Hobby builders and school robot clubs want a machine that they can put together at home, program themselves and then let loose as a pet. It should roam a room, find toys, drive up to them, pick them up and carry them off. The product is a kit for a wheeled robot pet with a gripping arm.

It lives on dry indoor floors and parks under a sofa with its arm stowed. It has to turn towards a toy on the spot. One switch, reached from above, must cut all power. Owners build it with simple hand tools, without soldering, and will take it apart again. Their lessons and code are written for the Arduino Mega 2560 (board 101.6 x 53.3 mm), so it must carry that controller. Cost matters moderately: this is a middle-priced enthusiast's kit.

| Need | Target or limit |
|---|---|
| Volume | 200 kits a year |
| Size, arm stowed | at most 290 long, 210 wide, 185 mm high |
| Mass, ready to run | at most 2.1 kg |
| Toy | 0.2 kg, 75 mm or taller, with a part up to 45 mm thick to grip |
| Where it takes hold | up to 40 mm ahead of its body, without tipping |
| Finding toys | 150 to 700 mm ahead |
| Push down with the end of the arm, to free itself | 14 N briefly, over the body or up to 100 mm ahead of it |
| Driving speed | at least 0.15 m/s |
| Floor edges to cross | 3 mm |
| Play on one charge | 1 hour |

## Design

**What the toy and the sofa ask for**

The toy weighs 0.2 × 9.81 = 2 N. It is gripped ahead of the body, so the first danger is tipping forward. The second load is the 14 N push, which sizes the joints and the gripper. The sofa caps the stowed height at 185 mm, so the arm has to fold flat over the body. Positions below are y from the nose and z from the floor, in mm.

**Two wheels, one ball, nothing under the nose**

Four driven wheels would turn by scrubbing. With a wheelbase of 160, a track of 178 and a friction of 0.6, each wheel of a 20 N robot slides with 3 N, of which its drive has to supply about 2. That asks 2 × 0.035 = 0.07 N m of each small gearmotor, all that it can sustain. Two wheels and a ball caster turn freely.

A second ball under the nose would stop the tipping. But when it stood on a 3 mm edge, the two balls would lift the wheels between them off the floor. I leave it out and balance the robot by layout instead.

The axle is at y = 69.5, with the wheel recesses starting close behind the front pillars. The battery goes to the tail, at y = 211. There its 0.22 kg gives 0.22 × 141.5 = 31 kg mm behind the axle, against 0.2 × 109.5 = 22 for the toy. With the battery at y = 100, the centre of mass would move forward by 0.22 × 111 / 2.05 = 12 mm. My estimate for the pick-up pose is 12 mm behind the axle, so that layout would leave no margin.

The wheels are 70 mm on 298:1 gearmotors at 50 rpm: π × 0.07 × 50 / 60 = 0.18 m/s. Carpet drag of about 1 N needs 0.018 N m a wheel.

**An arm that folds into a Z**

One link of 110 mm would reach from the shoulder to a grip 40 ahead of the nose and 36 up. It meets that height at one distance only, and infrared sensors are blind below 100 mm, so the last approach is driven unseen. Two links can reach out at that height until the gripper meets the toy. The wheels aim it, so it needs no turntable.

The lower link is 165 long and lies back over the body. The upper link comes forward again, 105 to the claw axis. Folded, the top is at 164. The lower link's plates dip in the middle, because the claw's hub comes down in the plane of one of them.

The gripper is a fixed jaw, 198 from the elbow, and two hooks that close on either side of it. With the claw 35° open there is still about 54 mm between hooks and jaw, 65 out from the claw axis.

**Torque, joint by joint**

All three joints use standard-size servos with 25-tooth splines.

- Shoulder: worst held load is the arm stretched over the tail with a toy. The toy takes 1.96 × 0.363 = 0.71 N m and the arm's own weight about 0.7, so 1.4 against 1.5 lasting. That is too close for an estimated weight: the arm has to be weighed, and the servo's heat measured in that pose, before release. The push takes 14 × 0.146 = 2.0 when it is 100 ahead of the nose, and at most 14 × 0.204 = 2.9 over the tail's end, against a peak of 3.9.
- Elbow: the push takes at most 14 × 0.198 = 2.8 N m, also against 3.9. It is above the lasting 1.5, so it has to be brief.
- Claw: 0.9 N m lasting gives 0.9 / 0.122 = 7.4 N at the hook tips. Holding 2 N between two faces at a friction of 0.3 needs 3.3 N.

**A second support at shoulder and elbow**

A link hung on a servo horn alone would put every off-centre load on the servo's shaft. At shoulder and elbow the lower link therefore has a second plate, 60 mm from the first, with a 3 x 8 x 4 flanged bearing on a turned stud. The bearing floats 0.6 each way, so nothing needs shimming. Servo window and standoff holes keep stud and shaft within 0.15 + 2 × 0.1 = 0.35 mm of one line. The claw has no such support. Its outer hook hangs on two standoffs from the driven one.

**Thirteen plates of one thickness**

At 200 kits, moulds or press tools for twelve plate shapes would not pay back. I cut all of them by laser from 3 mm 5052-H32 aluminium, tumble them and anodise them clear. Acrylic of 5 mm would be lighter, but its bending stiffness is about a fifth (3.2 × 5³ against 70 × 3³).

Laser cutting asks for flat parts that locate each other, so the plates join by tabs, slots and standoffs. The jaw takes the push on a slim finger. Under 14 N its worst section is 44 mm behind the tip, where it is 7.2 deep: 14 × 44 × 6 / (3 × 7.2²) = 24 MPa, far below the yield of about 190. Stud and bearing seats are reamed after cutting, because a press fit needs a better hole than a laser leaves.

The motor brackets are 1.5 mm stainless 304, bent once. Their feet lie under the deck, so the wheel load presses them against it.

**Two decks, 50 mm apart**

With a single deck the unpowered arm would sink onto the boards. It comes to rest on an upper deck instead. The gap holds the middle distance sensor, which stands upright and is 44.5 long, and the board stack, which is 42.6 high to the top of the servo plugs. From nose to tail come sensors, arm uprights, breadboard, controller (53.3) and battery (58), which makes the decks 250 long.

The uprights pass through the upper deck and stand in the lower one, so arm torque becomes a pair of forces between the decks: 3.9 / 0.053 = 74 N at servo stall.

**Power and leads**

Eight NiMH cells give 9.6 V and 2 Ah. Servos need 6 V, so a power board on the controller's rear strips has one converter for each. Three at their 4 A peak draw 72 / 9.6 = 7.5 A before losses, behind a 10 A fuse. The board senses each servo's current, so the controller can stop the claw on a toy. The rocker switch in the upper deck cuts the whole supply.

Servo, sensor, encoder and supply leads end in keyed plugs on the power board; the motors' leads go to screw terminals on their driver. Elbow and claw leads run between the link plates with slack at the joints, then drop through a grommet whose 11 mm bore passes their plugs.

Two supply leads run from the battery plug, under the upper deck, to the fuse and the power board. Left loose, one would bow out 4 mm past the deck and could snag; torn or rubbed bare it could short and burn someone. A cable tie therefore holds both to the left tail pillar, and they stay about 3 mm inside the deck's edge. The shorter one is 92 long. With the tie cut it lets the upper deck rise √(92² − 48²) − 33 = 45 mm, enough to reach in and part the plug.

**Building it and taking it apart**

Studs and bearings are pressed, the power board soldered and the leads made up before the kit ships. The owner fits motors, caster, boards, battery and sensors to the open lower deck, plugs them in, and closes it with the upper deck. The battery plug is stuck under that deck, and its two supply leads are tied to the pillar. The arm is built aside and dropped in. Four square nuts slide into its uprights from the sides, above the motor brackets, and four screws from below hold it. The wheels go on last, to leave the nuts' way in open. For service the wheels come off again, and the arm lifts out whole after three plugs and those screws and nuts. Before the upper deck is lifted, the tie is cut on the side of the pillar away from the leads; the kit must bring spare ties, which aren't in its parts list yet.

**Check against the brief**

- Size: met. 260 long over the hooks, 186 wide, 164 high, against 290, 210 and 185.
- Mass: met on the estimate, 1.85 kg against 2.1; the finished robot has to be weighed.
- Toy: met for grip, with 54 between hooks and jaw for a part of 45. The highest sensor beam is at 63, so toys of 75 are seen and much lower ones can be missed.
- Hold 40 ahead without tipping: to be tested. The estimated margin is 12 mm with the toy's weight at the jaw's tip, and about 2 less with a toy 45 thick. It tips at about 95 ahead.
- Finding range: met. The sensors cover 100 to 800 from their own faces, at most 16 behind the nose, which takes in the 150 to 700 asked.
- Push of 14 N: met over the body. On the floor ahead it is missed: the joints have the torque, but less than 14 N already lifts the wheels. At full reach it would need 5.1 N m and is not possible. To hold 14 N at 100 ahead, 332 from the ball, the robot must weigh at least 14 × 332 / 162.5 = 28.6 N, or 2.9 kg, even with all its weight right over the axle. That is beyond the 2.1 kg allowed, so the buyer must answer before any kit goes out: is it enough that the arm lifts the wheels, or may the robot be heavier? If heavier, more than 1 kg has to find room over the axle, and drive, ball and running time have to be worked out again. The model has no such weight.
- Speed: met. Carpet drag leaves about 0.18 × (1 − 0.018 / 0.22) = 0.17 m/s, against 0.15. It turns on the spot.
- 3 mm edges: to be tested. The ball needs about 6 N of pull, close to what the tyres can grip. If they slip, the caster must get a larger ball.
- One hour: 19.2 Wh / 12 W = 1.6 h on an estimated draw; to be tested.
- Controller, switch, hand tools without soldering: met.
- Volume: met without moulds or press tools; the reamed seats need jigs.
- Cost: not shown. Parts, cutting and packing have to be priced before release.

These weak spots stay open. The empty arm stretched forward leaves only about 4 mm of balance, so it must move slowly there; how slowly has to be worked out. No joint has a brake, so the arm's fall at switch-off has to be tried with a toy. A drop can bend the overhung 3 mm wheel shafts, which need a stop beside the wheels or a proven drop height. The folded jaw clears the drive upright by 1.1 mm, and the arm's tolerances must be added up against that. The sensor plates are only trapped between the decks, with 0.3 of play; if they rattle, they need a strip of foam.

design.py (build123d, millimetres) builds the pieces and their assembly, and ends with product, the parts list, where each made piece names the folder of its shop programs. Its other words: bodies: what moves as one, the first standing still; joins: how the copies of a body hold; joints: a tree, each at 0 in the pose drawn; after: joints that move first; flexible: thin and springy; rolls: how it runs on the floor; cables: drawn only; order: each copy with the way it comes from, and how far; show: about six seconds of the product at work; along: threaded on before the wire is fixed; in_place: wound, tied or threaded where it sits; carries: the load of its use; yearly: how many are made in a year; spec: the ratings, loads, sizes and flows of such a product; drives: what moves each axis; tools: tool points with their payload. Part 1 of 2:

FILE: design.py
"""Seek'n'Sneak: a two-wheeled robot pet with a folding three-servo arm, built from laser-cut aluminium plates."""

from math import cos, radians, sin, tan

from build123d import *


# Plates and fasteners
SHEET = 3
M3, M3_CLEAR = 3, 3.4
HEX_FLATS, NUT_H, LOCK_COLLAR = 5.5, 2.4, 1.6  # M3 nuts and standoffs
WASHER_D, WASHER_T, M3_CLOSE = 7, 0.5, 3.2
SLOT_PLAY, END_PLAY = 0.2, 0.3  # over the sheet as measured; at the ends of a tab
RELIEF_R, CORNER_R, EDGE_R = 0.4, 1.5, 1
TAB_W, TAB_LEAD = 6, 1  # a tab's tapered end finds its slot by a countersink
RUNNING = 0.03  # play a side inside bought units
STANDOFF_THREAD, PILLAR_STUD, CLAW_STUD = 8, 6, 8

# Decks: x across, y from the nose to the tail
DECK_W, DECK_L, NOSE_BOW, NOSE_R, TAIL_R = 186, 250, 4, 15, 45
LOWER_Z = 25
PILLAR_LOW, PILLAR_HIGH = 15, 35
GAP = PILLAR_LOW + PILLAR_HIGH
BAY_Z = LOWER_Z + SHEET
UPPER_Z = BAY_Z + GAP
TOP_Z = UPPER_Z + SHEET
SIDES = (-1, 1)
PILLARS = [(side * x, y) for x, y in ((82, 25), (87, 114), (82, 210)) for side in SIDES]
HATCH_Y, HATCH_W, HATCH_L, HATCH_R = 137, 114, 48, 12
LEAD_HOLE_AT, LEAD_HOLE_W, LEAD_HOLE_L = (4, 35), 14, 9
GROMMET_AT, GROMMET_HOLE, GROMMET_BORE, GROMMET_D, GROMMET_LIP = (7, 62), 14, 11, 18, 1.5  # passes the plugs of the elbow and claw leads

# Wheels, on the 3 mm D-shafts of N20 gearmotors
AXLE_Y, TYRE_D, WHEEL_W = 69.5, 70, 8
AXLE_Z = TYRE_D / 2
RIM_D, RIM_BORE, WHEEL_HUB_D, WHEEL_DISH = 60, 55, 17, 1.5
SPOKES, SPOKE_ROOT, SPOKE_TIP, SPOKE_SLOT, SPOKE_T, SPOKE_ANGLE = 5, 10, 6, 2, 4, 3
HUB_HOLE_PITCH, HUB_HOLE_ANGLE, WHEEL_BOSS_D = 12.7, -60, 8
TYRE_STRETCH, TYRE_EDGE_R, TREADS, TREAD = 0.025, 2, 60, (0.3, 0.8)  # depth and width of a groove
RECESS_L, RECESS_DEPTH = 76, 10
SHAFT_D, SHAFT_FLAT, SHAFT_L, WHEEL_GRIP = 3, 2.5, 10, 0.05
MOTOR_W, MOTOR_H, GEARBOX_L, CAN_L, MOTOR_BOSS_D, MOTOR_PITCH, M1_6 = 12, 10, 9, 15, 4, 9, 1.6  # N20 face
MOTOR_BOSS_H, MOTOR_THREAD, SHAFT_IN, SHAFT_ROUND = 0.7, 2.6, 6, 2
ENCODER_T, ENCODER_H, MAGNET_CAP, ENCODER_SOCKET = 1.2, 18, (9, 5.2), (11, 6, 6.2)
BRACKET_T, BRACKET_W, BRACKET_H, BRACKET_FOOT, BRACKET_BEND_R = 1.5, 32, 18.5, 17, 1.5  # its foot lies under the deck, which the wheel's load presses it against
BRACKET_HOLE_IN, BRACKET_PITCH, BRACKET_CORNER_R = 11.5, 21, 3
BRACKET_Z = LOWER_Z - BRACKET_T
BRACKET_PILOT_D, M1_6_CLEAR = 4.2, 1.9
BRACKET_X = DECK_W / 2 - WHEEL_DISH - SHAFT_L + BRACKET_T  # the wheel is pressed on until the shaft is flush
MOTOR_X = BRACKET_X - BRACKET_T
BRACKET_HOLES = [(side * (BRACKET_X - BRACKET_HOLE_IN), AXLE_Y + way * BRACKET_PITCH / 2) for side in SIDES for way in SIDES]

CASTER_Y, BALL_D, CASTER_D, CASTER_PITCH, CASTER_FLANGE, CASTER_EAR = 232, 25.4, 30, 40, 2, 10
CASTER_RIM_Z, CASTER_BOSS_D, CASTER_BOSS_H, CASTER_SEAT_D = 9, 16, 2.5, 16.5  # the boss stands in a hole of the deck
CASTER_HOLES = [(side * CASTER_PITCH / 2, CASTER_Y) for side in SIDES]
SINK_D, SUNK_HEAD_D = 6.8, 6.72  # ISO 10642 M3

# Distance sensors, Sharp GP2Y0A21, and their plates
SENSOR_PITCH, SENSOR_L, SENSOR_W, SENSOR_H, LENS_H, EAR_D, EAR_T = 37, 29.5, 13, 11.5, 2, 7.5, 1.5
SENSOR_STEP, LENS_D, LENS_SINK = 7.5, 5.6, 1.5
EMITTER_X, EMITTER_W, RECEIVER_X, RECEIVER, RECEIVER_LENS_X, LENS_RIM = -10.3, 8.4, 6.3, (16.3, 7.2), 9.7, 0.8
TONGUE_W, TONGUE_Z, TONGUE_T, TONGUE_END = 10, 3.6, 1.2, 13
PLUG_W, PLUG_H, PLUG_END, CORE_D, PLUG_PITCH, PLUG_WINDOW = 8, 5, 14.5, 1.2, 2, (1, 2, 0.5)
PLUG_Z = TONGUE_Z + TONGUE_T + PLUG_H / 2
SENSOR_Z = BAY_Z + GAP / 2
SENSOR_TURNS, TWIST_SPANS = (0, -90, 180), 3  # plug down, to the left and up; a lead twists back over its last spans
PLATE_W, PLATE_H = 46, GAP - END_PLAY
SIDE_PLATE_X, SIDE_PLATE_Y, SIDE_TABS = 54, 29.5, 38
MIDDLE_PLATE_Y, MIDDLE_TABS = 20, 28
PLATE_SLOTS = [(x + side * pitch / 2, y + SHEET / 2) for side in SIDES
               for x, y, pitch in ((-SIDE_PLATE_X, SIDE_PLATE_Y, SIDE_TABS), (0, MIDDLE_PLATE_Y, MIDDLE_TABS), (SIDE_PLATE_X, SIDE_PLATE_Y, SIDE_TABS))]
SPARE_DROP, NOTCH_W, NOTCH_H = 11, 10, 15
WINDOW_W, WINDOW_H = 36, 16

# Standard-size servo, spline of 25 teeth. Its holes are 48 to 49.5 apart by make; at 49 x 10 a nut driver passes the case
SERVO_L, SERVO_W, SERVO_BELOW, SERVO_ABOVE, SERVO_SHAFT_IN = 40, 20, 29, 8, 10
FLANGE_L, FLANGE_W, FLANGE_T, FLANGE_PITCH, FLANGE_HOLE = 55, 18.5, 2.5, (49, 10), 4.2
EYELET_D, EYELET_RIM_D, EYELET_RIM_T = 4.25, 6.5, 0.4  # a brass eyelet in each hole takes the nut's load off the plastic
SERVO_BOSS_D, SERVO_BOSS_Z, SERVO_SHAFT_D, GEAR_COVER = 13, 10.5, 6, (29, 17, 1.2)
SERVO_SEAMS, SEAM, SERVO_LEAD_Z, SERVO_SLEEVE = (-24.5, -5), 0.3, -25, (3, 6, 4)
CASE_SCREW_PITCH, CASE_SCREW_D, CASE_SCREW_H, CASE_NOTCH_D, CASE_NOTCH_H = (35.5, 15.5), 3.4, 1.4, 5.4, 2
SERVO_MID = SERVO_SHAFT_IN - SERVO_L / 2
SERVO_PLAY = 0.3  # the window locates the case
SPLINE_D, SPLINE_ROOT, SPLINE_TEETH, SPLINE_Z, SPLINE_L, SPLINE_THREAD = 5.9, 5.4, 25, 15, 3.5, 7
HORN_Z, HORN_T, HORN_HUB_D, HORN_R, HORN_ARM_W, HORN_WELL_D, HORN_SINK = 17.5, 2.3, 9.6, 17, 7.5, 6, 0.8
HUB_R, HUB_CIRCLE, HUB_HOLE_D = 20, 26.5, HORN_HUB_D + SLOT_PLAY

# Arm. Each link has X forward along it, Y up and Z across, towards the horns
SHOULDER_Y, SHOULDER_Z = 46, 104.5
LINK_L, LINK_ANGLE = 165, 1.1
FORE_L, FORE_ANGLE = 105, 17.5
SHORT_STANDOFF, LONG_STANDOFF, CLAW_STANDOFF = 35, 60, 28
INNER = (SHORT_STANDOFF + WASHER_T) / 2
SERVO_GAP_X = SERVO_BELOW / 2  # middle of the room between a servo's bottom and the idler plate
DRIVE = INNER + HORN_Z
IDLER = DRIVE - LONG_STANDOFF
UPRIGHT_STANDOFFS = [(6.5, 14.5), (-26.5, -14.5)]
FOOT_TABS, FOOT_SCREWS, FOOT_LEAD = (12, -18.5), (-4, -33), 1.5  # each upright is drawn down on the lower deck by two screws in T-slots
FOOT_NUT_Z, FOOT_NUT_T, FOOT_POCKET, FOOT_SLOT_L = 18, 1.8, (5.8, 3), 24  # DIN 562 M3, high enough to go in over the gearmotors
FOOT_TAB_SLOTS, FOOT_HOLES = ([(side * (INNER + SHEET / 2), SHOULDER_Y - x) for side in SIDES for x in row] for row in (FOOT_TABS, FOOT_SCREWS))
UPRIGHT_L = 2 * (HUB_R - SERVO_MID)
UPRIGHT_MID_Y = SHOULDER_Y - SERVO_MID
LINK_LEAN, LINK_SADDLE_R, LINK_RAIL, LINK_CHORD, LINK_POST, LINK_BOSS_R = 15, 30, 5, 5, 10, 5
CHORD_Y = LINK_CHORD / 2 - HUB_R
LINK_STANDOFFS = [(32, -15), (LINK_L / 2, -10.5), (118, -15)]
FORE_R, JAW_L, JAW_TIP_R, JAW_ROOT, JAW_FILLET = 19.5, 198, 1.8, -8.5, 3
WAIST_FROM, WAIST_AT, WAIST_Y, WAIST_TO = 15, 56, -12.5, 96
FORE_WINDOW = (38.5, 66.5, -6.5, 14)
FORE_POCKETS, FORE_POCKET_W, POCKET_RISE = [(9, 33), (72, 112)], 20, 2  # lighten the idler plate behind the servos
FORE_STANDOFFS = [(0, 14.7), (0, -14.7), (FORE_L, -14.7)]
CLAW_BACK_FROM, CLAW_BACK = 122.5, [(44, 13.5), (172, 22), (69, 40.5), (41, 55)]  # angle on the hub; (radius, sweep) of each arc
CLAW_BITE_FROM, CLAW_BITE = -19.5, [(218, 2), (30, 50.5), (62.5, 32), (104, 17), (32, 64.5)]
CLAW_STANDOFFS = [(30, 21), (75, 24)]
CLAW_HORN_ANGLE, CLAW_TIP_R = 80, 0.5
HOOK_CLEAR_R, HOOK_TAIL = 28, 9  # the outer hook ends short of the claw servo

# Idler pivots: a flanged bearing F693 floats on a stud, so the servo's shaft has no end load
# The servo's window (0.15) and the close holes of the standoffs (2 x 0.1) keep a stud within 0.35 of its shaft's axis.
# The link's idler plate settles on both studs, by up to 0.4, before its screws go in.
BEARING_D, BEARING_W, BEARING_FLANGE_D, BEARING_FLANGE_T, RACE_D = 8, 4, 9.5, 0.9, 5
SEAT_D, SEAT_CHAMFER, DUST_SHIELD_D = 7.99, 0.3, 6.6  # seat 8 N7
STUD_HOLE_D, STUD_SEAT_D, STUD_SEAT_L, STUD_COLLAR_D, STUD_COLLAR_L, STUD_NOSE_D = 5, 5.04, 2.9, 7, 1.5, 4.4
STUD_JOURNAL_D, STUD_CHAMFER, STUD_FLOAT, STUD_END = 2.99, 0.3, 0.6, 1.5
CLIP_D, CLIP_T, CLIP_MOUTH, GROOVE_D, GROOVE_W = 6, 0.6, 1.9, 2.3, 0.65  # DIN 6799 2.3
STUD_SHOULDER = -IDLER - INNER - SHEET - BEARING_FLANGE_T - STUD_FLOAT
GROOVE_Z = STUD_SHOULDER + BEARING_W + 2 * STUD_FLOAT
STUD_L = GROOVE_Z + GROOVE_W + STUD_END

# Supply
LEAD_D, LEAD_TURN_R = 2, 8.5  # twisted three-core servo lead
TIES, TIE_W, TIE_T, TIE_HEAD = (55, 97), 2.5, 1, (4.5, 3.5, 4.5)  # along the lower link
SUPPLY_TIE_Z, SUPPLY_TIE = 50, (6.4, HEX_FLATS + 3)  # round the left tail pillar and two supply leads, which would bow out past the deck
CELL_D, PACK_W, PACK_ROWS, PACK_Y = 14.5, 101, 4, 211
PACK_L = PACK_ROWS * CELL_D
PAD_W, PAD_L, PAD_T, PAD_X = 35, 50, 2, 30  # keep the cells off the metal
STRAP_W, STRAP_T, STRAP_SLOT, STRAP_BRIDGE = 20, 1.2, (22, 3), 29  # round the pack's middle and a bridge of the deck ahead of the caster
STRAP_SLOTS = [(0, PACK_Y - PACK_L / 2 + y) for y in (-STRAP_SLOT[1] / 2, STRAP_BRIDGE + STRAP_SLOT[1] / 2)]
STOP_H, STOP_OFF = 8, 3.5  # a nylon post at each end of the pack
STOPS = [(side * (PACK_W / 2 + STOP_OFF), PACK_Y + CELL_D / 2) for side in SIDES]
BATTERY_PLUG_AT, BATTERY_PLUG = (-64, 200), (28, 10, 13)
FUSE_AT, FUSE_BODY, FUSE_BASE_L, FUSE_BASE_T = (-73, 141), (14, 22, 15), 40, 2
FUSE_EAR, FUSE_PITCH = -17, 8
FUSE_HOLES = [(FUSE_AT[0] + side * FUSE_PITCH / 2, FUSE_AT[1] + FUSE_EAR) for side in SIDES]
SWITCH_AT, SWITCH_BODY, SWITCH_BEZEL, SWITCH_TAGS = (70, 189), (19, 12.7, 11), (21, 15, 2), 7
SWITCH_CUTOUT, SWITCH_BARB = (19.8, 12.9), 0.6  # a 21 x 15 rocker's cut-out for panels of 2 to 3
BLADE, BLADE_GRIP, RECEPTACLE = (0.8, 4.8, 6), 0.04, (3.6, 7, 13)  # 4.8 blade terminals

# Boards
POST_H, POWER_POST_H, POST_FLATS, POST_HOLE, M2_5, PCB_T = 12, 25, 5, 3, 2.5, 1.6  # M2.5: an M3 head would foul the Mega's headers
BOARD_Z, POWER_Z = BAY_Z + POST_H, BAY_Z + POWER_POST_H
DRIVER_Z = BOARD_Z + 18  # where leads enter the motor driver's terminals
MEGA_AT, MEGA_L, MEGA_W = (83, 177), 101.6, 53.3  # Arduino Mega, from the corner beside the power jack
MEGA_HOLES = [(14, 2.5), (15.3, 50.8), (90.2, 50.8), (96.5, 2.5)]
HEADER_H, HEADER_W, PIN_W, PIN_GRIP, PIN_IN, PIN_PITCH = 8.5, 2.5, 0.64, 0.04, 6, 2.54
SHIELD_HEADERS = [(45.7, 2.5, 38), (41.2, 50.8, 47)]  # x, y and length of each socket strip
MEGA_HEADERS = [(77.5, 50.8, 20)]
ANALOG_STRIP, DIGITAL_STRIP = (82.55, 2.54, 8, 1), (95.25, 29.21, 2, 18)  # x, y, columns and rows of A8 to A15 and of D22 to D53
MEGA_PARTS = [(1.7, 38, (16, 12, 10.5)), (5, 7.8, (13, 9, 10.5)), (57, 27, (14, 14, 1))]  # USB, jack, processor
SHIELD_FROM, SHIELD_TO, SHIELD_Z = 17.5, 68.6, PCB_T + HEADER_H + HEADER_W
SHIELD_PARTS = [(64, 27, (8, 30, 10)), (42, 27, (11, 16, 3.5))]  # six screw terminals, bridge chip
BREADBOARD_AT, BREADBOARD, BREADBOARD_ROWS = (46, 104), (47, 35, 8.5), 17  # free for the owner's own sensors

# The power board plugs into the Mega's two rear strips, and has its servo, sensor and encoder sockets under the hatch
POWER_AT, POWER_W, POWER_L, POWER_R, POWER_CUT = (-27, 133), 80, 90, 3, (25, 48)
POWER_HOLES = [(-36, -41), (36, -41), (-28, 7), (4, 40.5)]
ANALOG_AT, DIGITAL_AT = ((MEGA_AT[0] - x - POWER_AT[0], MEGA_AT[1] - y - POWER_AT[1]) for x, y, _, _ in (ANALOG_STRIP, DIGITAL_STRIP))
SERVO_SOCKETS, SENSOR_SOCKETS, ENCODER_SOCKETS = [(x, 6.5) for x in (-14, 6, 26)], [(x, 18) for x in (-17, -6, 5)], [(x, 26.5) for x in (-10, 4)]
SUPPLY_PINS, SUPPLY_PIN_HOLE, SUPPLY_SET_OFF, DRIVER_SOCKET = (-29.5, -9), 1.7, 1.5, (-10, 38)
KK3, PH3, PH4 = (7.7, 5.8, 11, 16), (7.9, 4.5, 6, 8), (9.9, 4.5, 6, 8)  # width, depth, height and mated height of Molex KK 254 and JST PH
XH2, VH2, XH_PITCH, VH_PITCH = (7.4, 5.8, 7, 9.8), (7.9, 8.5, 9, 16.5), 2.5, 3.96  # JST XH and VH
SOCKET_WALL, SOCKET_FLOOR, SOCKET_KEY, SOCKET_PLAY = 0.6, 2, 3, 0.1
MEGA_POSTS = [(MEGA_AT[0] - x, MEGA_AT[1] - y) for x, y in MEGA_HOLES]
POWER_POSTS = [(POWER_AT[0] + x, POWER_AT[1] + y) for x, y in POWER_HOLES]
POSTS = MEGA_POSTS + POWER_POSTS + STOPS

UP = (Align.CENTER, Align.CENTER, Align.MIN)
DOWN = (Align.CENTER, Align.CENTER, Align.MAX)


def polar(radius, angle):
    return radius * cos(radians(angle)), radius * sin(radians(angle))


def nearest(vertices, *point):
    return vertices.sort_by_distance((*point, 0))[0]


# ---------------------------------------------------------------- sketches that plates share


def tab_slot(length):
    """The slot for a tab of that length along X, with play and relieved corners."""
    with BuildSketch() as slot:
        Rectangle(length + END_PLAY, SHEET + SLOT_PLAY)
        with GridLocations(length + END_PLAY - RELIEF_R, SHEET + SLOT_PLAY - RELIEF_R, 2, 2):
            Circle(RELIEF_R)
    return slot.sketch


def deck_blank():
    """The outline of both decks, with the pillar holes and the slots of the sensor plates."""
    half = DECK_W / 2
    with BuildSketch() as deck:
        with BuildLine():
            Polyline((half, NOSE_BOW), (half, DECK_L), (-half, DECK_L), (-half, NOSE_BOW))
            ThreePointArc((-half, NOSE_BOW), (0, 0), (half, NOSE_BOW))
        make_face()
        fillet(deck.vertices().group_by(Axis.Y)[0], NOSE_R)
        fillet(deck.vertices().group_by(Axis.Y)[-1], TAIL_R)
        with Locations(PILLARS):
            Circle(M3_CLEAR / 2, mode=Mode.SUBTRACT)
        with Locations(PLATE_SLOTS):
            add(tab_slot(TAB_W), mode=Mode.SUBTRACT)
    return deck.sketch


def sensor_plate_blank(tab_pitch):
    with BuildSketch() as blank:
        Rectangle(PLATE_W, PLATE_H)
        with GridLocations(tab_pitch, 0, 2, 1):
            Rectangle(TAB_W, PLATE_H + 2 * SHEET)
        chamfer(blank.vertices().group_by(Axis.Y)[0] + blank.vertices().group_by(Axis.Y)[-1], TAB_LEAD)
    return blank.sketch


def servo_seat():
    """Window and screw holes for a servo whose shaft stands at the origin."""
    with BuildSketch() as seat:
        with Locations((SERVO_MID, 0)):
            RectangleRounded(SERVO_L + SERVO_PLAY, SERVO_W + SERVO_PLAY, EDGE_R)
            with GridLocations(*FLANGE_PITCH, 2, 2):
                Circle(M3_CLEAR / 2)
    return seat.sketch


def upright_blank():
    """Round-headed above the upper deck; two tabs stand in the lower one, and two T-slots take its screws."""
    foot = BAY_Z - SHOULDER_Z
    with BuildSketch() as blank:
        with Locations((SERVO_MID, foot)):
            Rectangle(UPRIGHT_L, HUB_R - foot, align=(Align.CENTER, Align.MIN))
        fillet(blank.vertices().group_by(Axis.Y)[-1], HUB_R)
        chamfer(blank.vertices().group_by(Axis.Y)[0], FOOT_LEAD)
        with Locations([(x, foot) for x in FOOT_TABS]):
            Rectangle(TAB_W, SHEET, align=(Align.CENTER, Align.MAX))
        chamfer(blank.vertices().group_by(Axis.Y)[0], TAB_LEAD)
        with Locations([(x, foot) for x in FOOT_SCREWS]):
            Rectangle(M3_CLOSE, FOOT_SLOT_L, align=(Align.CENTER, Align.MIN), mode=Mode.SUBTRACT)
            with Locations((0, FOOT_NUT_Z)):
                Rectangle(*FOOT_POCKET, align=(Align.CENTER, Align.MIN), mode=Mode.SUBTRACT)
        with Locations(UPRIGHT_STANDOFFS):
            Circle(M3_CLOSE / 2, mode=Mode.SUBTRACT)
    return blank.sketch


def link_blank():
    """The lower link's truss: two hubs, a straight chord, and a rail that dips to take the folded upper link."""
    middle, slope = LINK_L / 2, tan(radians(LINK_LEAN))
    touch_x, touch_y = polar(HUB_R, 90 - LINK_LEAN)
    saddle = touch_y - (middle - touch_x) * slope
    under = saddle - LINK_RAIL / cos(radians(LINK_LEAN))
    chord, post = LINK_CHORD - HUB_R, LINK_POST / 2
    with BuildSketch() as windows:
        for end, way in ((0, -1), (LINK_L, 1)):
            corners = [(end, chord), (middle + way * post, chord), (middle + way * post, under + post * slope), (end, under + middle * slope)]
            Polygon(*corners[::-way], align=None)
        with Locations((0, 0), (LINK_L, 0)):
            Circle(HUB_R, mode=Mode.SUBTRACT)
        with Locations(LINK_STANDOFFS[::2]):
            Circle(LINK_BOSS_R, mode=Mode.SUBTRACT)
        fillet(windows.vertices(), EDGE_R)
    with BuildSketch() as blank:
        with BuildLine():
            Line((0, -HUB_R), (LINK_L, -HUB_R))
            ThreePointArc((LINK_L, -HUB_R), (LINK_L + HUB_R, 0), (LINK_L - touch_x, touch_y))
            Polyline((LINK_L - touch_x, touch_y), (middle, saddle), (touch_x, touch_y))
            ThreePointArc((touch_x, touch_y), (-HUB_R, 0), (0, -HUB_R))
        make_face()
        fillet(nearest(blank.vertices(), middle, saddle), LINK_SADDLE_R)
        add(windows.sketch, mode=Mode.SUBTRACT)
        with Locations(LINK_STANDOFFS):
            Circle(M3_CLEAR / 2, mode=Mode.SUBTRACT)
    return blank.sketch


def forearm_blank():
    """The upper link between its axes, waisted underneath, with a window between the servos."""
    x0, x1, y0, y1 = FORE_WINDOW
    with BuildSketch() as blank:
        with BuildLine():
            Line((0, -FORE_R), (WAIST_FROM, -FORE_R))
            ThreePointArc((WAIST_FROM, -FORE_R), (WAIST_AT, WAIST_Y), (WAIST_TO, -FORE_R))
            Line((WAIST_TO, -FORE_R), (FORE_L, -FORE_R))
            ThreePointArc((FORE_L, -FORE_R), (FORE_L + FORE_R, 0), (FORE_L, FORE_R))
            Line((FORE_L, FORE_R), (0, FORE_R))
            ThreePointArc((0, FORE_R), (-FORE_R, 0), (0, -FORE_R))
        make_face()
        fillet([nearest(blank.vertices(), x, -FORE_R) for x in (WAIST_FROM, WAIST_TO)], HUB_R)
        with Locations(((x0 + x1) / 2, (y0 + y1) / 2)):
            RectangleRounded(x1 - x0, y1 - y0, SHEET, mode=Mode.SUBTRACT)
    return blank.sketch


def claw_blank():
    """A hub, and a hook of tangent arcs that runs out to a point."""
    with BuildSketch() as blank:
        with BuildLine():
            roots, tips = [], []
            for angle, turn, arcs in ((CLAW_BACK_FROM, -90, CLAW_BACK), (CLAW_BITE_FROM, 90, CLAW_BITE)):
                point, heading = polar(HUB_R, angle), polar(1, angle + turn)
                roots.append(point)
                for radius, sweep in arcs:
                    arc = JernArc(point, heading, radius, -sweep)
                    point, heading = arc @ 1, arc % 1
                tips.append(point)
            ThreePointArc(roots[0], (0, -HUB_R), roots[1])
            Line(*tips)
        make_face()
        fillet([nearest(blank.vertices(), tip.X, tip.Y) for tip in tips], CLAW_TIP_R)
        with Locations(CLAW_STANDOFFS):
            Circle(M3_CLEAR / 2, mode=Mode.SUBTRACT)
    return blank.sketch


def horn_seat(screws):
    with BuildSketch() as seat:
        Circle(HUB_HOLE_D / 2)
        with PolarLocations(HUB_CIRCLE / 2, screws):
            Circle(M3_CLEAR / 2)
    return seat.sketch


# ---------------------------------------------------------------- made pieces


def make_lower_deck():
    with BuildPart() as deck:
        with BuildSketch() as plan:
            add(deck_blank())
            with Locations((0, AXLE_Y)), GridLocations(DECK_W, 0, 2, 1):
                RectangleRounded(2 * RECESS_DEPTH, RECESS_L, CORNER_R, mode=Mode.SUBTRACT)
            fillet([v for v in plan.vertices() if abs(abs(v.Y - AXLE_Y) - RECESS_L / 2) < 0.01 and abs(v.X) > DECK_W / 2 - 0.01], EDGE_R)
            with Locations((0, AXLE_Y)), GridLocations(2 * BRACKET_X, 0, 2, 1):
                Rectangle(2 * (BRACKET_T + BRACKET_BEND_R), BRACKET_W + END_PLAY, mode=Mode.SUBTRACT)  # locates a motor bracket
            with Locations(FOOT_TAB_SLOTS):
                add(tab_slot(TAB_W), rotation=90, mode=Mode.SUBTRACT)
            with Locations((0, CASTER_Y)):
                Circle(CASTER_SEAT_D / 2, mode=Mode.SUBTRACT)
            with Locations(BRACKET_HOLES + FUSE_HOLES + FOOT_HOLES):
                Circle(M3_CLEAR / 2, mode=Mode.SUBTRACT)
            with Locations(POSTS):
                Circle(POST_HOLE / 2, mode=Mode.SUBTRACT)
            with Locations(STRAP_SLOTS):
                RectangleRounded(*STRAP_SLOT, EDGE_R, mode=Mode.SUBTRACT)
        extrude(amount=SHEET)
        with Locations([(x, y, SHEET) for x, y in CASTER_HOLES]):
            CounterSinkHole(M3_CLEAR / 2, SINK_D / 2, counter_sink_angle=90)
        with Locations([(x, y, SHEET) for x, y in FOOT_TAB_SLOTS]):
            CounterSinkHole(SHEET / 2, SINK_D / 2, counter_sink_angle=90)
    return deck.part


def make_upper_deck():
    with BuildPart() as deck:
        with BuildSketch():
            add(deck_blank())
            with Locations((0, UPRIGHT_MID_Y)), GridLocations(2 * INNER + SHEET, 0, 2, 1):
                add(tab_slot(UPRIGHT_L), rotation=90, mode=Mode.SUBTRACT)
            with Locations((0, HATCH_Y)):
                RectangleRounded(HATCH_W, HATCH_L, HATCH_R, mode=Mode.SUBTRACT)
            with Locations(LEAD_HOLE_AT):
                SlotOverall(LEAD_HOLE_W, LEAD_HOLE_L, mode=Mode.SUBTRACT)
            with Locations(GROMMET_AT):
                Circle(GROMMET_HOLE / 2, mode=Mode.SUBTRACT)
            with Locations(SWITCH_AT):
                Rectangle(*SWITCH_CUTOUT, mode=Mode.SUBTRACT)
        extrude(amount=SHEET)
        with Locations([Pos(x, y) * Rot(180, 0, 0) for x, y in PLATE_SLOTS]):
            CounterSinkHole(SHEET / 2, SINK_D / 2, counter_sink_angle=90)
    return deck.part


def make_side_sensor_plate():
    with BuildPart() as plate:
        with BuildSketch():
            add(sensor_plate_blank(SIDE_TABS))
            with Locations((0, 0), (0, -SPARE_DROP)), GridLocations(SENSOR_PITCH, 0, 2, 1):
                Circle(M3_CLEAR / 2, mode=Mode.SUBTRACT)
            with Locations((0, -PLATE_H / 2)):
                RectangleRounded(NOTCH_W, 2 * NOTCH_H, CORNER_R, mode=Mode.SUBTRACT)
        extrude(amount=SHEET)
    return plate.part


def make_middle_sensor_plate():
    with BuildPart() as plate:
        with BuildSketch():
            add(sensor_plate_blank(MIDDLE_TABS))
            with GridLocations(0, SENSOR_PITCH, 1, 2):
                Circle(M3_CLEAR / 2, mode=Mode.SUBTRACT)
            RectangleRounded(WINDOW_W, WINDOW_H, CORNER_R, mode=Mode.SUBTRACT)
        extrude(amount=SHEET)
    return plate.part


def make_drive_upright():
    with BuildPart() as upright:
        with BuildSketch():
            add(upright_blank())
            add(servo_seat(), mode=Mode.SUBTRACT)
        extrude(amount=SHEET)
    return upright.part


def make_idler_upright():
    with BuildPart() as upright:
        with BuildSketch():
            add(upright_blank())
        extrude(amount=SHEET)
        with Locations(Rot(180, 0, 0)):
            CounterSinkHole(STUD_HOLE_D / 2, STUD_HOLE_D / 2 + SEAT_CHAMFER, counter_sink_angle=90)  # press seat of the stud
    return upright.part


def make_link_drive_plate():
    with BuildPart() as plate:
        with BuildSketch():
            add(link_blank())
            with Locations((0, 0), (LINK_L, 0)):
                add(horn_seat(4), mode=Mode.SUBTRACT)
        extrude(amount=SHEET)
    return plate.part


def make_link_idler_plate():
    with BuildPart() as plate:
        with BuildSketch():
            add(link_blank())
        extrude(amount=SHEET)
        with Locations((0, 0, SHEET), (LINK_L, 0, SHEET)):
            CounterSinkHole(SEAT_D / 2, SEAT_D / 2 + SEAT_CHAMFER, counter_sink_angle=90)  # press seats for F693 bearings
    return plate.part


def make_jaw_plate():
    root_x, tip_x = FORE_L + FORE_R, JAW_L - JAW_TIP_R
    tip_top = 2 * JAW_TIP_R - FORE_R
    with BuildPart() as plate:
        with BuildSketch() as outline:
            add(forearm_blank())
            with BuildLine():
                Polyline((tip_x, tip_top), (FORE_L, JAW_ROOT), (FORE_L, -FORE_R), (tip_x, -FORE_R))
                ThreePointArc((tip_x, -FORE_R), (JAW_L, JAW_TIP_R - FORE_R), (tip_x, tip_top))
            make_face()
            fillet(nearest(outline.vertices(), root_x - JAW_FILLET, JAW_ROOT), JAW_FILLET)
            with Locations(Rot(0, 0, 180), Pos(FORE_L, 0)):
                add(servo_seat(), mode=Mode.SUBTRACT)
            with Locations(FORE_STANDOFFS):
                Circle(M3_CLOSE / 2, mode=Mode.SUBTRACT)
        extrude(amount=SHEET)
    return plate.part


def make_forearm_idler_plate():
    with BuildPart() as plate:
        with BuildSketch():
            add(forearm_blank())
            with Locations(FORE_STANDOFFS):
                Circle(M3_CLOSE / 2, mode=Mode.SUBTRACT)
            for x0, x1 in FORE_POCKETS:
                with Locations(((x0 + x1) / 2, POCKET_RISE)):
                    RectangleRounded(x1 - x0, FORE_POCKET_W, SHEET, mode=Mode.SUBTRACT)
        extrude(amount=SHEET)
        with Locations(Rot(180, 0, 0)):
            CounterSinkHole(STUD_HOLE_D / 2, STUD_HOLE_D / 2 + SEAT_CHAMFER, counter_sink_angle=90)  # press seat of the stud
    return plate.part


def make_claw_drive_hook():
    with BuildPart() as hook:
        with BuildSketch():
            add(claw_blank())
            add(horn_seat(2), rotation=CLAW_HORN_ANGLE, mode=Mode.SUBTRACT)
        extrude(amount=SHEET)
    return hook.part


def make_claw_outer_hook():
    with BuildPart() as hook:
        with BuildSketch() as outline:
            add(claw_blank())
            Circle(HOOK_CLEAR_R, mode=Mode.SUBTRACT)
            with Locations((CLAW_STANDOFFS[0][0] - HOOK_TAIL, 0)):
                Rectangle(HUB_R, 4 * HUB_R, align=(Align.MAX, Align.CENTER), mode=Mode.SUBTRACT)
            fillet([v for v in outline.vertices() if v.X < HOOK_CLEAR_R], CORNER_R)
        extrude(amount=SHEET)
    return hook.part


def make_motor_bracket():  # origin under the heel of the bend; the foot runs along +X
    with BuildPart() as bracket:
        with BuildSketch(Plane.XZ) as section:
            Rectangle(BRACKET_FOOT, BRACKET_T, align=Align.MIN)
            Rectangle(BRACKET_T, BRACKET_H, align=Align.MIN)
            fillet(nearest(section.vertices(), BRACKET_T, BRACKET_T), BRACKET_BEND_R)
            fillet(nearest(section.vertices(), 0, 0), BRACKET_BEND_R + BRACKET_T)
        extrude(amount=BRACKET_W / 2, both=True)
        fillet(bracket.edges().filter_by(Axis.Z).group_by(Axis.X)[-1] + bracket.edges().filter_by(Axis.X).group_by(Axis.Z)[-1], BRACKET_CORNER_R)
        with Locations((BRACKET_HOLE_IN, 0, BRACKET_T)), GridLocations(0, BRACKET_PITCH, 1, 2):
            Hole(M3_CLEAR / 2)
        with BuildSketch(Plane.YZ), Locations((0, AXLE_Z - BRACKET_Z)):
            Circle(BRACKET_PILOT_D / 2)
            with GridLocations(MOTOR_PITCH, 0, 2, 1):
                Circle(M1_6_CLEAR / 2)
        extrude(amount=BRACKET_T, mode=Mode.SUBTRACT)
    return bracket.part


def make_idler_stud():  # origin in the collar's face that lies on the plate; its nose can touch the bearing's inner ring only
    with BuildPart() as stud:
        Cylinder(STUD_SEAT_D / 2, STUD_SEAT_L, align=DOWN)
        Cylinder(STUD_COLLAR_D / 2, STUD_COLLAR_L, align=UP)
        Cylinder(STUD_NOSE_D / 2, STUD_SHOULDER, align=UP)
        Cylinder(STUD_JOURNAL_D / 2, STUD_L, align=UP)
        rims = stud.edges().filter_by(GeomType.CIRCLE).group_by(Axis.Z)
        chamfer(rims[0] + rims[-1], STUD_CHAMFER)
        with BuildSketch(Plane.XY.offset(GROOVE_Z)):
            Circle(STUD_NOSE_D / 2)
            Circle(GROOVE_D / 2, mode=Mode.SUBTRACT)
        extrude(amount=GROOVE_W, mode=Mode.SUBTRACT)
    return stud.part


def make_power_board():
    right, rear = POWER_W / 2, POWER_L / 2
    with BuildPart() as board:
        with BuildSketch() as outline:
            Polygon((-right, -rear), (right, -rear), (right, rear), (POWER_CUT[0] - right, rear), (-right, rear - POWER_CUT[1]), align=None)
            fillet(outline.vertices(), POWER_R)
            with Locations(POWER_HOLES):
                Circle(M3_CLOSE / 2, mode=Mode.SUBTRACT)
            with Locations(SUPPLY_PINS), GridLocations(0, VH_PITCH, 1, 2):
                Circle(SUPPLY_PIN_HOLE / 2, mode=Mode.SUBTRACT)
        extrude(amount=PCB_T)
    return board.part


# ---------------------------------------------------------------- bought pieces


def spline_profile():
    with BuildSketch() as profile:
        Polygon(*[polar((SPLINE_ROOT if k % 2 else SPLINE_D) / 2, k * 180 / SPLINE_TEETH) for k in range(2 * SPLINE_TEETH)], align=None)
    return profile.sketch


def d_profile(under=0):
    with BuildSketch() as profile:
        Circle((SHAFT_D - under) / 2)
        with Locations((0, SHAFT_FLAT - (SHAFT_D + under) / 2)):
            Rectangle(SHAFT_D, SHAFT_D, align=(Align.CENTER, Align.MIN), mode=Mode.SUBTRACT)
    return profile.sketch


def make_servo():
    """The case. Origin on the shaft, in the flange's upper face; the lead leaves at +X."""
    cover_l, cover_w, cover_h = GEAR_COVER
    with BuildPart() as case:
        with Locations((SERVO_MID, 0, -SERVO_BELOW)):
            Box(SERVO_L, SERVO_W, SERVO_BELOW + SERVO_ABOVE, align=UP)
        fillet(case.edges().filter_by(Axis.Z), CORNER_R)
        chamfer(case.edges().group_by(Axis.Z)[0] + case.edges().group_by(Axis.Z)[-1], 2 * SEAM)
        with BuildSketch(*[Plane.XY.offset(z) for z in SERVO_SEAMS]), Locations((SERVO_MID, 0)):
            Rectangle(FLANGE_L, 2 * SERVO_W)
            RectangleRounded(SERVO_L - SEAM, SERVO_W - SEAM, CORNER_R, mode=Mode.SUBTRACT)
        extrude(amount=SEAM, mode=Mode.SUBTRACT)
        with BuildSketch(), Locations((SERVO_MID, 0)):
            RectangleRounded(FLANGE_L, FLANGE_W, CORNER_R)
            with GridLocations(*FLANGE_PITCH, 2, 2):
                Circle(FLANGE_HOLE / 2, mode=Mode.SUBTRACT)
        extrude(amount=-FLANGE_T)
        with BuildSketch(Plane.XY.offset(SERVO_ABOVE)), Locations(((cover_w - cover_l) / 2, 0)):
            SlotOverall(cover_l, cover_w)
        extrude(amount=cover_h)
        Cylinder(SERVO_BOSS_D / 2, SERVO_BOSS_Z, align=UP)
        with Locations((SERVO_SHAFT_IN, 0, SERVO_LEAD_Z)):
            Box(*SERVO_SLEEVE)
        with Locations((SERVO_MID, 0, -SERVO_BELOW)), GridLocations(*CASE_SCREW_PITCH, 2, 2):
            Cylinder(CASE_NOTCH_D / 2, CASE_NOTCH_H, align=UP, mode=Mode.SUBTRACT)
            with Locations((0, 0, CASE_NOTCH_H)):
                Cylinder(CASE_SCREW_D / 2, CASE_SCREW_H, align=DOWN)
            for turn in (0, 90):
                Box(CASE_SCREW_D / 2, 2 * SEAM, CASE_SCREW_H, rotation=(0, 0, turn), align=UP, mode=Mode.SUBTRACT)
        Cylinder(SERVO_SHAFT_D / 2 + RUNNING, SERVO_BOSS_Z, align=UP, mode=Mode.SUBTRACT)
    return case.part


def make_servo_output():
    with BuildPart() as output:
        Cylinder(SERVO_SHAFT_D / 2, SPLINE_Z - SPLINE_L, align=UP)
        with BuildSketch(Plane.XY.offset(SPLINE_Z)):
            add(spline_profile())
        extrude(amount=-SPLINE_L)
        with Locations((0, 0, SPLINE_Z)):
            Hole(M3 / 2, SPLINE_THREAD)
    return output.part


def make_servo_eyelet():  # origin under the rim
    with BuildPart() as eyelet:
        Cylinder(EYELET_RIM_D / 2, EYELET_RIM_T, align=DOWN)
        Cylinder(EYELET_D / 2, FLANGE_T, align=UP)
        Hole(M3_CLOSE / 2)
    return eyelet.part


def make_horn(arms):
    """Origin in the face that the link's plate lies on; the boss centres that plate."""
    with BuildPart() as horn:
        with BuildSketch():
            with PolarLocations(0, arms // 2, angular_range=180):
                SlotOverall(2 * HORN_R, HORN_ARM_W)
            with PolarLocations(HUB_CIRCLE / 2, arms):
                Circle(M3_CLOSE / 2, mode=Mode.SUBTRACT)
        extrude(amount=-HORN_T)
        with Locations((0, 0, SHEET / 2)):
            Cylinder(HORN_HUB_D / 2, SHEET / 2 + HORN_Z - SPLINE_Z + SPLINE_L, align=DOWN)
            CounterBoreHole(M3_CLOSE / 2, HORN_WELL_D / 2, SHEET / 2 + HORN_SINK)
        with BuildSketch(Plane.XY.offset(SPLINE_Z - HORN_Z)):
            add(spline_profile())
        extrude(amount=-SPLINE_L, mode=Mode.SUBTRACT)
    return horn.part


def make_bearing_outer():  # origin under the flange
    with BuildPart() as ring:
        Cylinder(BEARING_FLANGE_D / 2, BEARING_FLANGE_T, align=DOWN)
        Cylinder(BEARING_D / 2, BEARING_W - BEARING_FLANGE_T, align=UP)
        Hole(RACE_D / 2 + RUNNING)
        with Locations((0, 0, -BEARING_FLANGE_T), (0, 0, BEARING_W - BEARING_FLANGE_T)):
            Cylinder(DUST_SHIELD_D / 2, 0.6, mode=Mode.SUBTRACT)
    return ring.part


def make_bearing_inner():
    with BuildPart() as ring:
        with Locations((0, 0, -BEARING_FLANGE_T)):
            Cylinder(RACE_D / 2, BEARING_W, align=UP)
        Hole(M3 / 2)
    return ring.part


def make_gearmotor():  # origin in the mounting face
    with BuildPart() as motor:
        with BuildSketch():
            RectangleRounded(MOTOR_W, MOTOR_H, 0.5)
        extrude(amount=-GEARBOX_L)
        with BuildSketch(Plane.XY.offset(-GEARBOX_L)):
            Circle(MOTOR_W / 2)
            Rectangle(MOTOR_W, MOTOR_H, mode=Mode.INTERSECT)
        extrude(amount=-CAN_L)
        Cylinder(MOTOR_BOSS_D / 2, MOTOR_BOSS_H, align=UP)
        Cylinder(SHAFT_D / 2 + RUNNING, 2 * SHAFT_IN, mode=Mode.SUBTRACT)
        with GridLocations(MOTOR_PITCH, 0, 2, 1):
            Hole(M1_6 / 2, MOTOR_THREAD)
    return motor.part


def make_motor_shaft():
    with BuildPart() as shaft:
        with Locations((0, 0, -SHAFT_IN)):
            Cylinder(SHAFT_D / 2, SHAFT_IN + SHAFT_ROUND, align=UP)
        with BuildSketch():
            add(d_profile())
        extrude(amount=SHAFT_L)
    return shaft.part


def make_wheel_encoder():  # board, capped magnet wheel and six-way socket on the gearmotor's tail
    with BuildPart() as encoder:
        with Locations((0, -MOTOR_H / 2, 0)):
            Box(MOTOR_W, ENCODER_H, ENCODER_T, align=(Align.CENTER, Align.MIN, Align.MAX))
        Cylinder(MAGNET_CAP[0] / 2, MAGNET_CAP[1], align=DOWN)
        with Locations((0, ENCODER_H - MOTOR_H / 2, 0)):
            Box(*ENCODER_SOCKET, align=(Align.CENTER, Align.MAX, Align.MAX))
    return encoder.part


def make_wheel():
    """Origin in the outer face."""
    hub_r, rim_r = WHEEL_HUB_D / 2, RIM_BORE / 2
    with BuildPart() as wheel:
        with BuildSketch(Plane.XY.offset(-WHEEL_DISH)):
            Circle(hub_r)
            with PolarLocations(0, SPOKES):
                Polygon((0, -SPOKE_ROOT / 2), (rim_r + 1, -SPOKE_TIP / 2), (rim_r + 1, SPOKE_TIP / 2), (0, SPOKE_ROOT / 2), align=None)
            with PolarLocations((hub_r + rim_r) / 2 + 0.5, SPOKES):
                SlotOverall(rim_r - hub_r - 4, SPOKE_SLOT, mode=Mode.SUBTRACT)
            with PolarLocations(HUB_HOLE_PITCH / 2, 2, start_angle=HUB_HOLE_ANGLE):
                Circle(M3_CLOSE / 2, mode=Mode.SUBTRACT)
        extrude(amount=-SPOKE_T)
        with Locations((0, 0, -WHEEL_W)):
            Cylinder(WHEEL_BOSS_D / 2, WHEEL_W - WHEEL_DISH, align=UP)
        with BuildSketch():
            add(d_profile(WHEEL_GRIP))
        extrude(amount=-WHEEL_W, mode=Mode.SUBTRACT)
        with BuildSketch():
            Circle(RIM_D / 2)
            Circle(rim_r, mode=Mode.SUBTRACT)
        extrude(amount=-WHEEL_W)
        fillet(wheel.edges().filter_by(GeomType.CIRCLE).group_by(Axis.Z)[-1], 0.6)
    return wheel.part


def make_tyre():
    with BuildPart() as tyre:
        Cylinder(TYRE_D / 2, WHEEL_W, align=DOWN)
        fillet(tyre.edges().filter_by(GeomType.CIRCLE), TYRE_EDGE_R)
        with PolarLocations(TYRE_D / 2, TREADS):
            Box(2 * TREAD[0], TREAD[1], WHEEL_W, align=DOWN, mode=Mode.SUBTRACT)
        Hole(RIM_D / 2 * (1 - TYRE_STRETCH))
    return tyre.part


def make_caster_housing():  # origin at the ball's centre
    top = LOWER_Z - BALL_D / 2
    with BuildPart() as housing:
        with BuildSketch(Plane.XY.offset(top)):
            SlotCenterToCenter(CASTER_PITCH, CASTER_EAR)
            with GridLocations(CASTER_PITCH, 0, 2, 1):
                Circle(M3_CLEAR / 2, mode=Mode.SUBTRACT)
        extrude(amount=-CASTER_FLANGE)
        with Locations((0, 0, top)):
            Cylinder(CASTER_D / 2, LOWER_Z - CASTER_RIM_Z, align=DOWN)
            Cylinder(CASTER_BOSS_D / 2, CASTER_BOSS_H, align=UP)
        chamfer(housing.edges().group_by(Axis.Z)[0], CASTER_FLANGE)
        Sphere(BALL_D / 2 + RUNNING, mode=Mode.SUBTRACT)
    return housing.part


def make_caster_ball():
    with BuildPart() as ball:
        Sphere(BALL_D / 2)
    return ball.part


def make_sensor():
    """Origin in the back, between the screws; the emitter is at -X and the socket at -Y."""
    with BuildPart() as sensor:
        with BuildSketch():
            SlotCenterToCenter(SENSOR_PITCH, EAR_D)
            with GridLocations(SENSOR_PITCH, 0, 2, 1):
                Circle(M3_CLOSE / 2, mode=Mode.SUBTRACT)
        extrude(amount=EAR_T)
        Box(SENSOR_L, SENSOR_W, SENSOR_STEP, align=UP)
        Box(SENSOR_L, EMITTER_W, SENSOR_H, align=UP)
        with BuildSketch(Plane.XY.offset(SENSOR_H)):
            with Locations((EMITTER_X, 0)):
                Rectangle(EMITTER_W, EMITTER_W)
            with Locations((RECEIVER_X, 0)):
                Rectangle(*RECEIVER)
        extrude(amount=LENS_H)
        with BuildSketch(Plane.XY.offset(SENSOR_H + LENS_H)):
            with Locations((EMITTER_X, 0)):
                Circle(EMITTER_W / 2 - LENS_RIM)
            with Locations((RECEIVER_X, 0)):
                Rectangle(*[size - 2 * LENS_RIM for size in RECEIVER])
        extrude(amount=-LENS_SINK, mode=Mode.SUBTRACT)
        with Locations([(x, 0, SENSOR_H - 1) for x in (EMITTER_X, RECEIVER_LENS_X)]):
            Sphere(LENS_D / 2)
    return sensor.part


def make_sensor_board():
    with BuildPart() as tongue:
        with Locations((0, -SENSOR_W / 2, TONGUE_Z)):
            Box(TONGUE_W, TONGUE_END - SENSOR_W / 2, TONGUE_T, align=(Align.CENTER, Align.MAX, Align.MIN))
    return tongue.part


def make_sensor_plug():
    """JST PH socket with its keyed three-way plug."""
    with BuildPart() as plug:
        with Locations((0, -SENSOR_W / 2, PLUG_Z)):
            Box(PLUG_W, TONGUE_END - SENSOR_W / 2, PLUG_H, align=(Align.CENTER, Align.MAX, Align.CENTER))
            Box(PLUG_W - 0.6, PLUG_END - SENSOR_W / 2, PLUG_H - 0.6, align=(Align.CENTER, Align.MAX, Align.CENTER))
            Box(3 * CORE_D + 0.4, PLUG_END, CORE_D + 0.4, align=(Align.CENTER, Align.MAX, Align.CENTER), mode=Mode.SUBTRACT)
        with Locations((0, PLUG_PITCH - TONGUE_END, PLUG_Z + PLUG_H / 2)), GridLocations(PLUG_PITCH, 0, 3, 1):
            Box(*PLUG_WINDOW, align=DOWN, mode=Mode.SUBTRACT)  # the contacts' lances
    return plug.part


def make_battery():
    """Eight AA cells, four by two, in a shrink sleeve."""
    with BuildPart() as pack:
        with BuildSketch(Plane.YZ), Locations((0, CELL_D / 2)):
            Rectangle(PACK_L - CELL_D, CELL_D - 3)
            with GridLocations(CELL_D, 0, PACK_ROWS, 1):
                Circle(CELL_D / 2)
        extrude(amount=PACK_W / 2 - 1, both=True)
        with BuildSketch(Plane.YZ), Locations((0, CELL_D / 2)), GridLocations(CELL_D, 0, PACK_ROWS, 1):
            Circle(CELL_D / 2 - 1)
        extrude(amount=PACK_W / 2, both=True)
    return pack.part


def make_battery_pad():
    with BuildPart() as pad:
        Box(PAD_W, PAD_L, PAD_T, align=UP)
    return pad.part


def make_battery_strap():  # it goes round the pack, and through two slots of the deck
    with BuildPart() as strap:
        with BuildSketch(Plane.YZ) as loop:
            with Locations((0, PAD_T + CELL_D / 2)):
                SlotOverall(PACK_L, CELL_D)
            with Locations((-PACK_L / 2, -SHEET)):
                Rectangle(STRAP_BRIDGE, SHEET + PAD_T + CELL_D / 2, align=Align.MIN)
            inside = loop.sketch_local
            offset(amount=STRAP_T)
            add(inside, mode=Mode.SUBTRACT)
        extrude(amount=STRAP_W / 2, both=True)
    return strap.part


def make_battery_plug():
    """A mated pair of keyed two-pole plugs. Origin in the adhesive face of the clip that holds them."""
    length, width, height = BATTERY_PLUG
    with BuildPart() as plug:
        Box(length, width, height, align=DOWN)
        chamfer(plug.edges().filter_by(Axis.X).group_by(Axis.Z)[0], 1.5)
        with Locations((2, width / 2, -height / 2)):
            Box(12, 3, 4)  # latch
    return plug.part


def make_fuse_holder():
    width, length, height = FUSE_BODY
    with BuildPart() as holder:
        with BuildSketch():
            with Locations((0, FUSE_EAR - 5)):
                RectangleRounded(width + 2, FUSE_BASE_L, 2, align=(Align.CENTER, Align.MIN))
            with Locations((0, FUSE_EAR)), GridLocations(FUSE_PITCH, 0, 2, 1):
                Circle(M3_CLEAR / 2, mode=Mode.SUBTRACT)
        extrude(amount=FUSE_BASE_T)
        Box(width, length, height, align=UP)
        chamfer(holder.edges().group_by(Axis.Z)[-1], 1)
    return holder.part


def make_switch():  # snap-in rocker; origin in the panel's face
    side, depth, bezel, edge = SWITCH_BODY[0] / 2, SWITCH_BODY[2], SWITCH_BEZEL[2], SWITCH_CUTOUT[0] / 2
    with BuildPart() as switch:
        Box(*SWITCH_BODY, align=DOWN)
        Box(*SWITCH_BEZEL, align=UP)
        with BuildSketch(Plane.XZ):
            Polygon((1 - side, bezel), (side - 1, bezel), (side - 1, bezel + 3), (0, bezel + 1), (1 - side, bezel + 1), align=None)  # rocker
        extrude(amount=5, both=True)
        with BuildSketch(Plane.XZ):
            Polygon((side, edge - side - SHEET), (side, 1 - depth), (edge + SWITCH_BARB, -SHEET - SWITCH_BARB), align=None)  # a sprung catch, whose ramp takes up the sheet's tolerance
            mirror(about=Plane.YZ)
        extrude(amount=2.5, both=True)
        with Locations((0, 0, -depth)), GridLocations(SWITCH_TAGS, 0, 2, 1):
            Box(*BLADE, align=DOWN)
    return switch.part

def make_receptacle():  # origin in its mouth
    with BuildPart() as receptacle:
        Box(*RECEPTACLE, align=DOWN)
        Box(BLADE[0] - BLADE_GRIP, BLADE[1] + SLOT_PLAY, BLADE[2] + 1, align=DOWN, mode=Mode.SUBTRACT)
    return receptacle.part


def make_socket(width, depth, height, mated):  # a shroud with its keyway; the contacts are left out
    with BuildPart() as socket:
        Box(width, depth, height, align=UP)
        with Locations((0, 0, SOCKET_FLOOR)):
            Box(width - 2 * SOCKET_WALL, depth - 2 * SOCKET_WALL, height, align=UP, mode=Mode.SUBTRACT)
            Box(SOCKET_KEY, depth / 2, height, align=(Align.CENTER, Align.MIN, Align.MIN), mode=Mode.SUBTRACT)
    return socket.part


def make_plug(width, depth, height, mated):  # origin under its socket
    with BuildPart() as plug:
        with Locations((0, 0, SOCKET_FLOOR)):
            Box(width - 2 * SOCKET_WALL - SOCKET_PLAY, depth - 2 * SOCKET_WALL - SOCKET_PLAY, mated - SOCKET_FLOOR, align=UP)
            Box(SOCKET_KEY - SOCKET_PLAY, depth / 2, mated - SOCKET_FLOOR, align=(Align.CENTER, Align.MIN, Align.MIN))
    return plug.part


def pin_rows(columns, rows, thickness):  # each long row of a strip's pins is drawn as one blade
    with BuildSketch() as pins:
        with GridLocations(PIN_PITCH, PIN_PITCH, *((columns, 1) if columns < rows else (1, rows))):
            Rectangle(*[(count - 1) * PIN_PITCH + PIN_W if count == max(columns, rows) else thickness for count in (columns, rows)])
    return pins.sketch


def make_pin_header(columns, rows):  # origin in the board's underside
    with BuildPart() as header:
        Box(columns * PIN_PITCH, rows * PIN_PITCH, HEADER_W, align=DOWN)
        extrude(pin_rows(columns, rows, PIN_W), amount=-HEADER_W - PIN_IN)
    return header.part


def make_grommet():
    with BuildPart() as grommet:
        with Locations((0, 0, -GROMMET_LIP), (0, 0, SHEET)):
            Cylinder(GROMMET_D / 2, GROMMET_LIP, align=UP)
        Cylinder(GROMMET_HOLE / 2, SHEET, align=UP)
        Hole(GROMMET_BORE / 2)
    return grommet.part


def make_controller():  # Arduino Mega 2560, origin at the corner beside the power jack
    with BuildPart() as mega:
        with BuildSketch():
            RectangleRounded(MEGA_L, MEGA_W, EDGE_R, align=Align.MIN)
            with Locations(MEGA_HOLES):
                Circle(M3_CLOSE / 2, mode=Mode.SUBTRACT)
        extrude(amount=PCB_T)
        for x, y, length in SHIELD_HEADERS + MEGA_HEADERS:
            with Locations((x, y, PCB_T)):
                Box(length, HEADER_W, HEADER_H, align=UP)
            with Locations((x, y, PCB_T + HEADER_H)):
                Box(length - 2, PIN_W - PIN_GRIP, PIN_IN + 1, align=DOWN, mode=Mode.SUBTRACT)
        for x, y, columns, rows in (ANALOG_STRIP, DIGITAL_STRIP):
            with Locations((x, y, PCB_T)):
                Box(columns * PIN_PITCH, rows * PIN_PITCH, HEADER_H, align=UP)
            extrude(Pos(x, y, PCB_T + HEADER_H) * pin_rows(columns, rows, PIN_W - PIN_GRIP), amount=-PIN_IN - 1, mode=Mode.SUBTRACT)
        for x, y, size in MEGA_PARTS:
            with Locations((x, y, PCB_T)):
                Box(*size, align=UP)
    return mega.part


def make_motor_driver():  # a plug-on board in the Arduino shield format
    with BuildPart() as shield:
        with BuildSketch():
            with Locations((SHIELD_FROM, 0)):
                RectangleRounded(SHIELD_TO - SHIELD_FROM, MEGA_W, EDGE_R, align=Align.MIN)
        extrude(amount=PCB_T)
        for x, y, length in SHIELD_HEADERS:
            with Locations((x, y, 0)):
                Box(length - 2, HEADER_W, HEADER_W, align=DOWN)
                Box(length - 2, PIN_W, HEADER_W + PIN_IN, align=DOWN)
        for x, y, size in SHIELD_PARTS:
            with Locations((x, y, PCB_T)):
                Box(*size, align=UP)
        with Locations((27, 15, PCB_T)):
            Cylinder(4, 10, align=UP)  # capacitor
    return shield.part


def make_breadboard():
    length, width, height = BREADBOARD
    with BuildPart() as board:
        with BuildSketch():
            RectangleRounded(length, width, 2)
        extrude(amount=height)
        with Locations((0, 0, height)):
            Box(length - 4, 2.5, 2, align=DOWN, mode=Mode.SUBTRACT)
            with GridLocations(PIN_PITCH, 7 * PIN_PITCH, BREADBOARD_ROWS, 2):
                Box(1, 4 * PIN_PITCH + 1, 1, align=DOWN, mode=Mode.SUBTRACT)
    return board.part


def make_standoff(length, stud=0):
    """Hexagon standoff on z = 0, tapped at the top, and tapped or with a stud below."""
    with BuildPart() as standoff:
        with BuildSketch():
            RegularPolygon(HEX_FLATS / 2, 6, major_radius=False)
        extrude(amount=length)
        with Locations((0, 0, length)):
            Hole(M3 / 2, length if length <= 2 * STANDOFF_THREAD else STANDOFF_THREAD)
        if stud:
            Cylinder(M3 / 2, stud, align=DOWN)
        else:
            Cylinder(M3 / 2, STANDOFF_THREAD, align=UP, mode=Mode.SUBTRACT)
    return standoff.part


def make_board_post(length):
    with BuildPart() as post:
        with BuildSketch():
            RegularPolygon(POST_FLATS / 2, 6, major_radius=False)
        extrude(amount=length)
        Hole(M2_5 / 2)
    return post.part


def make_cap_screw(length, d=M3, head_d=5.5, key=2.5):
    """ISO 4762."""
    with BuildPart() as screw:
        Cylinder(head_d / 2, d, align=UP)
        chamfer(screw.edges().group_by(Axis.Z)[-1], d / 12)
        Cylinder(d / 2, length, align=DOWN)
        with BuildSketch(Plane.XY.offset(d)):
            RegularPolygon(key / 2, 6, major_radius=False)
        extrude(amount=-0.55 * d, mode=Mode.SUBTRACT)
    return screw.part


def make_countersunk_screw(length):
    """ISO 10642 M3."""
    with BuildPart() as screw:
        Cone(M3 / 2, SUNK_HEAD_D / 2, (SUNK_HEAD_D - M3) / 2, align=DOWN)
        Cylinder(M3 / 2, length, align=DOWN)
        with BuildSketch():
            RegularPolygon(1, 6, major_radius=False)
        extrude(amount=-1.1, mode=Mode.SUBTRACT)
    return screw.part


def make_lock_nut():
    """ISO 10511 M3."""
    with BuildPart() as nut:
        Cylinder(HEX_FLATS / 2 + 0.45, NUT_H, align=UP)
        chamfer(nut.edges().filter_by(GeomType.CIRCLE), 0.4)
        with BuildSketch():
            RegularPolygon(HEX_FLATS / 2, 6, major_radius=False)
        extrude(amount=NUT_H, mode=Mode.INTERSECT)
        Cylinder(HEX_FLATS / 2 - 0.15, NUT_H + LOCK_COLLAR, align=UP)
        fillet(nut.edges().group_by(Axis.Z)[-1], 0.4)
        Hole(M3 / 2)
    return nut.part


def make_washer():
    """ISO 7089 M3."""
    with BuildPart() as washer:
        Cylinder(WASHER_D / 2, WASHER_T, align=UP)
        Hole(M3_CLOSE / 2)
    return washer.part


def make_square_nut():
    """DIN 562 M3."""
    with BuildPart() as nut:
        Box(HEX_FLATS, HEX_FLATS, FOOT_NUT_T, align=UP)
        Hole(M3 / 2)
    return nut.part


def make_stud_clip():
    """DIN 6799 2.3, open towards +X."""
    with BuildPart() as clip:
        with BuildSketch():
            Circle(CLIP_D / 2)
            Circle(GROOVE_D / 2, mode=Mode.SUBTRACT)
            Rectangle(CLIP_D, CLIP_MOUTH, align=(Align.MIN, Align.CENTER), mode=Mode.SUBTRACT)
        extrude(amount=CLIP_T)
    return clip.part


def make_cable_tie(width=LINK_CHORD, depth=SHEET + LEAD_D):  # round the link's chord, or a pillar, and two leads; origin in the face away from the leads
    with BuildPart() as tie:
        with BuildSketch(Plane.YZ):
            inside = Rectangle(width, depth, align=(Align.CENTER, Align.MIN))
            offset(amount=TIE_T)
            add(inside, mode=Mode.SUBTRACT)
        extrude(amount=TIE_W / 2, both=True)
        with Locations((0, width / 2, 0)):
            Box(*TIE_HEAD, align=(Align.CENTER, Align.MIN, Align.MIN))
    return tie.part


# ---------------------------------------------------------------- places

FLIP = Rot(180, 0, 0)


def arm_frame(y, z, angle):
    forward, up = polar(1, angle)
    return Plane((0, y, z), x_dir=(0, -forward, up), z_dir=(-1, 0, 0)).location


def front_frame(x, y, turn):
    """On the front of a sensor plate, with Z towards the nose."""
    return Pos(x, y, SENSOR_Z - END_PLAY / 2) * Rot(90, 0, 0) * Rot(0, 0, turn)
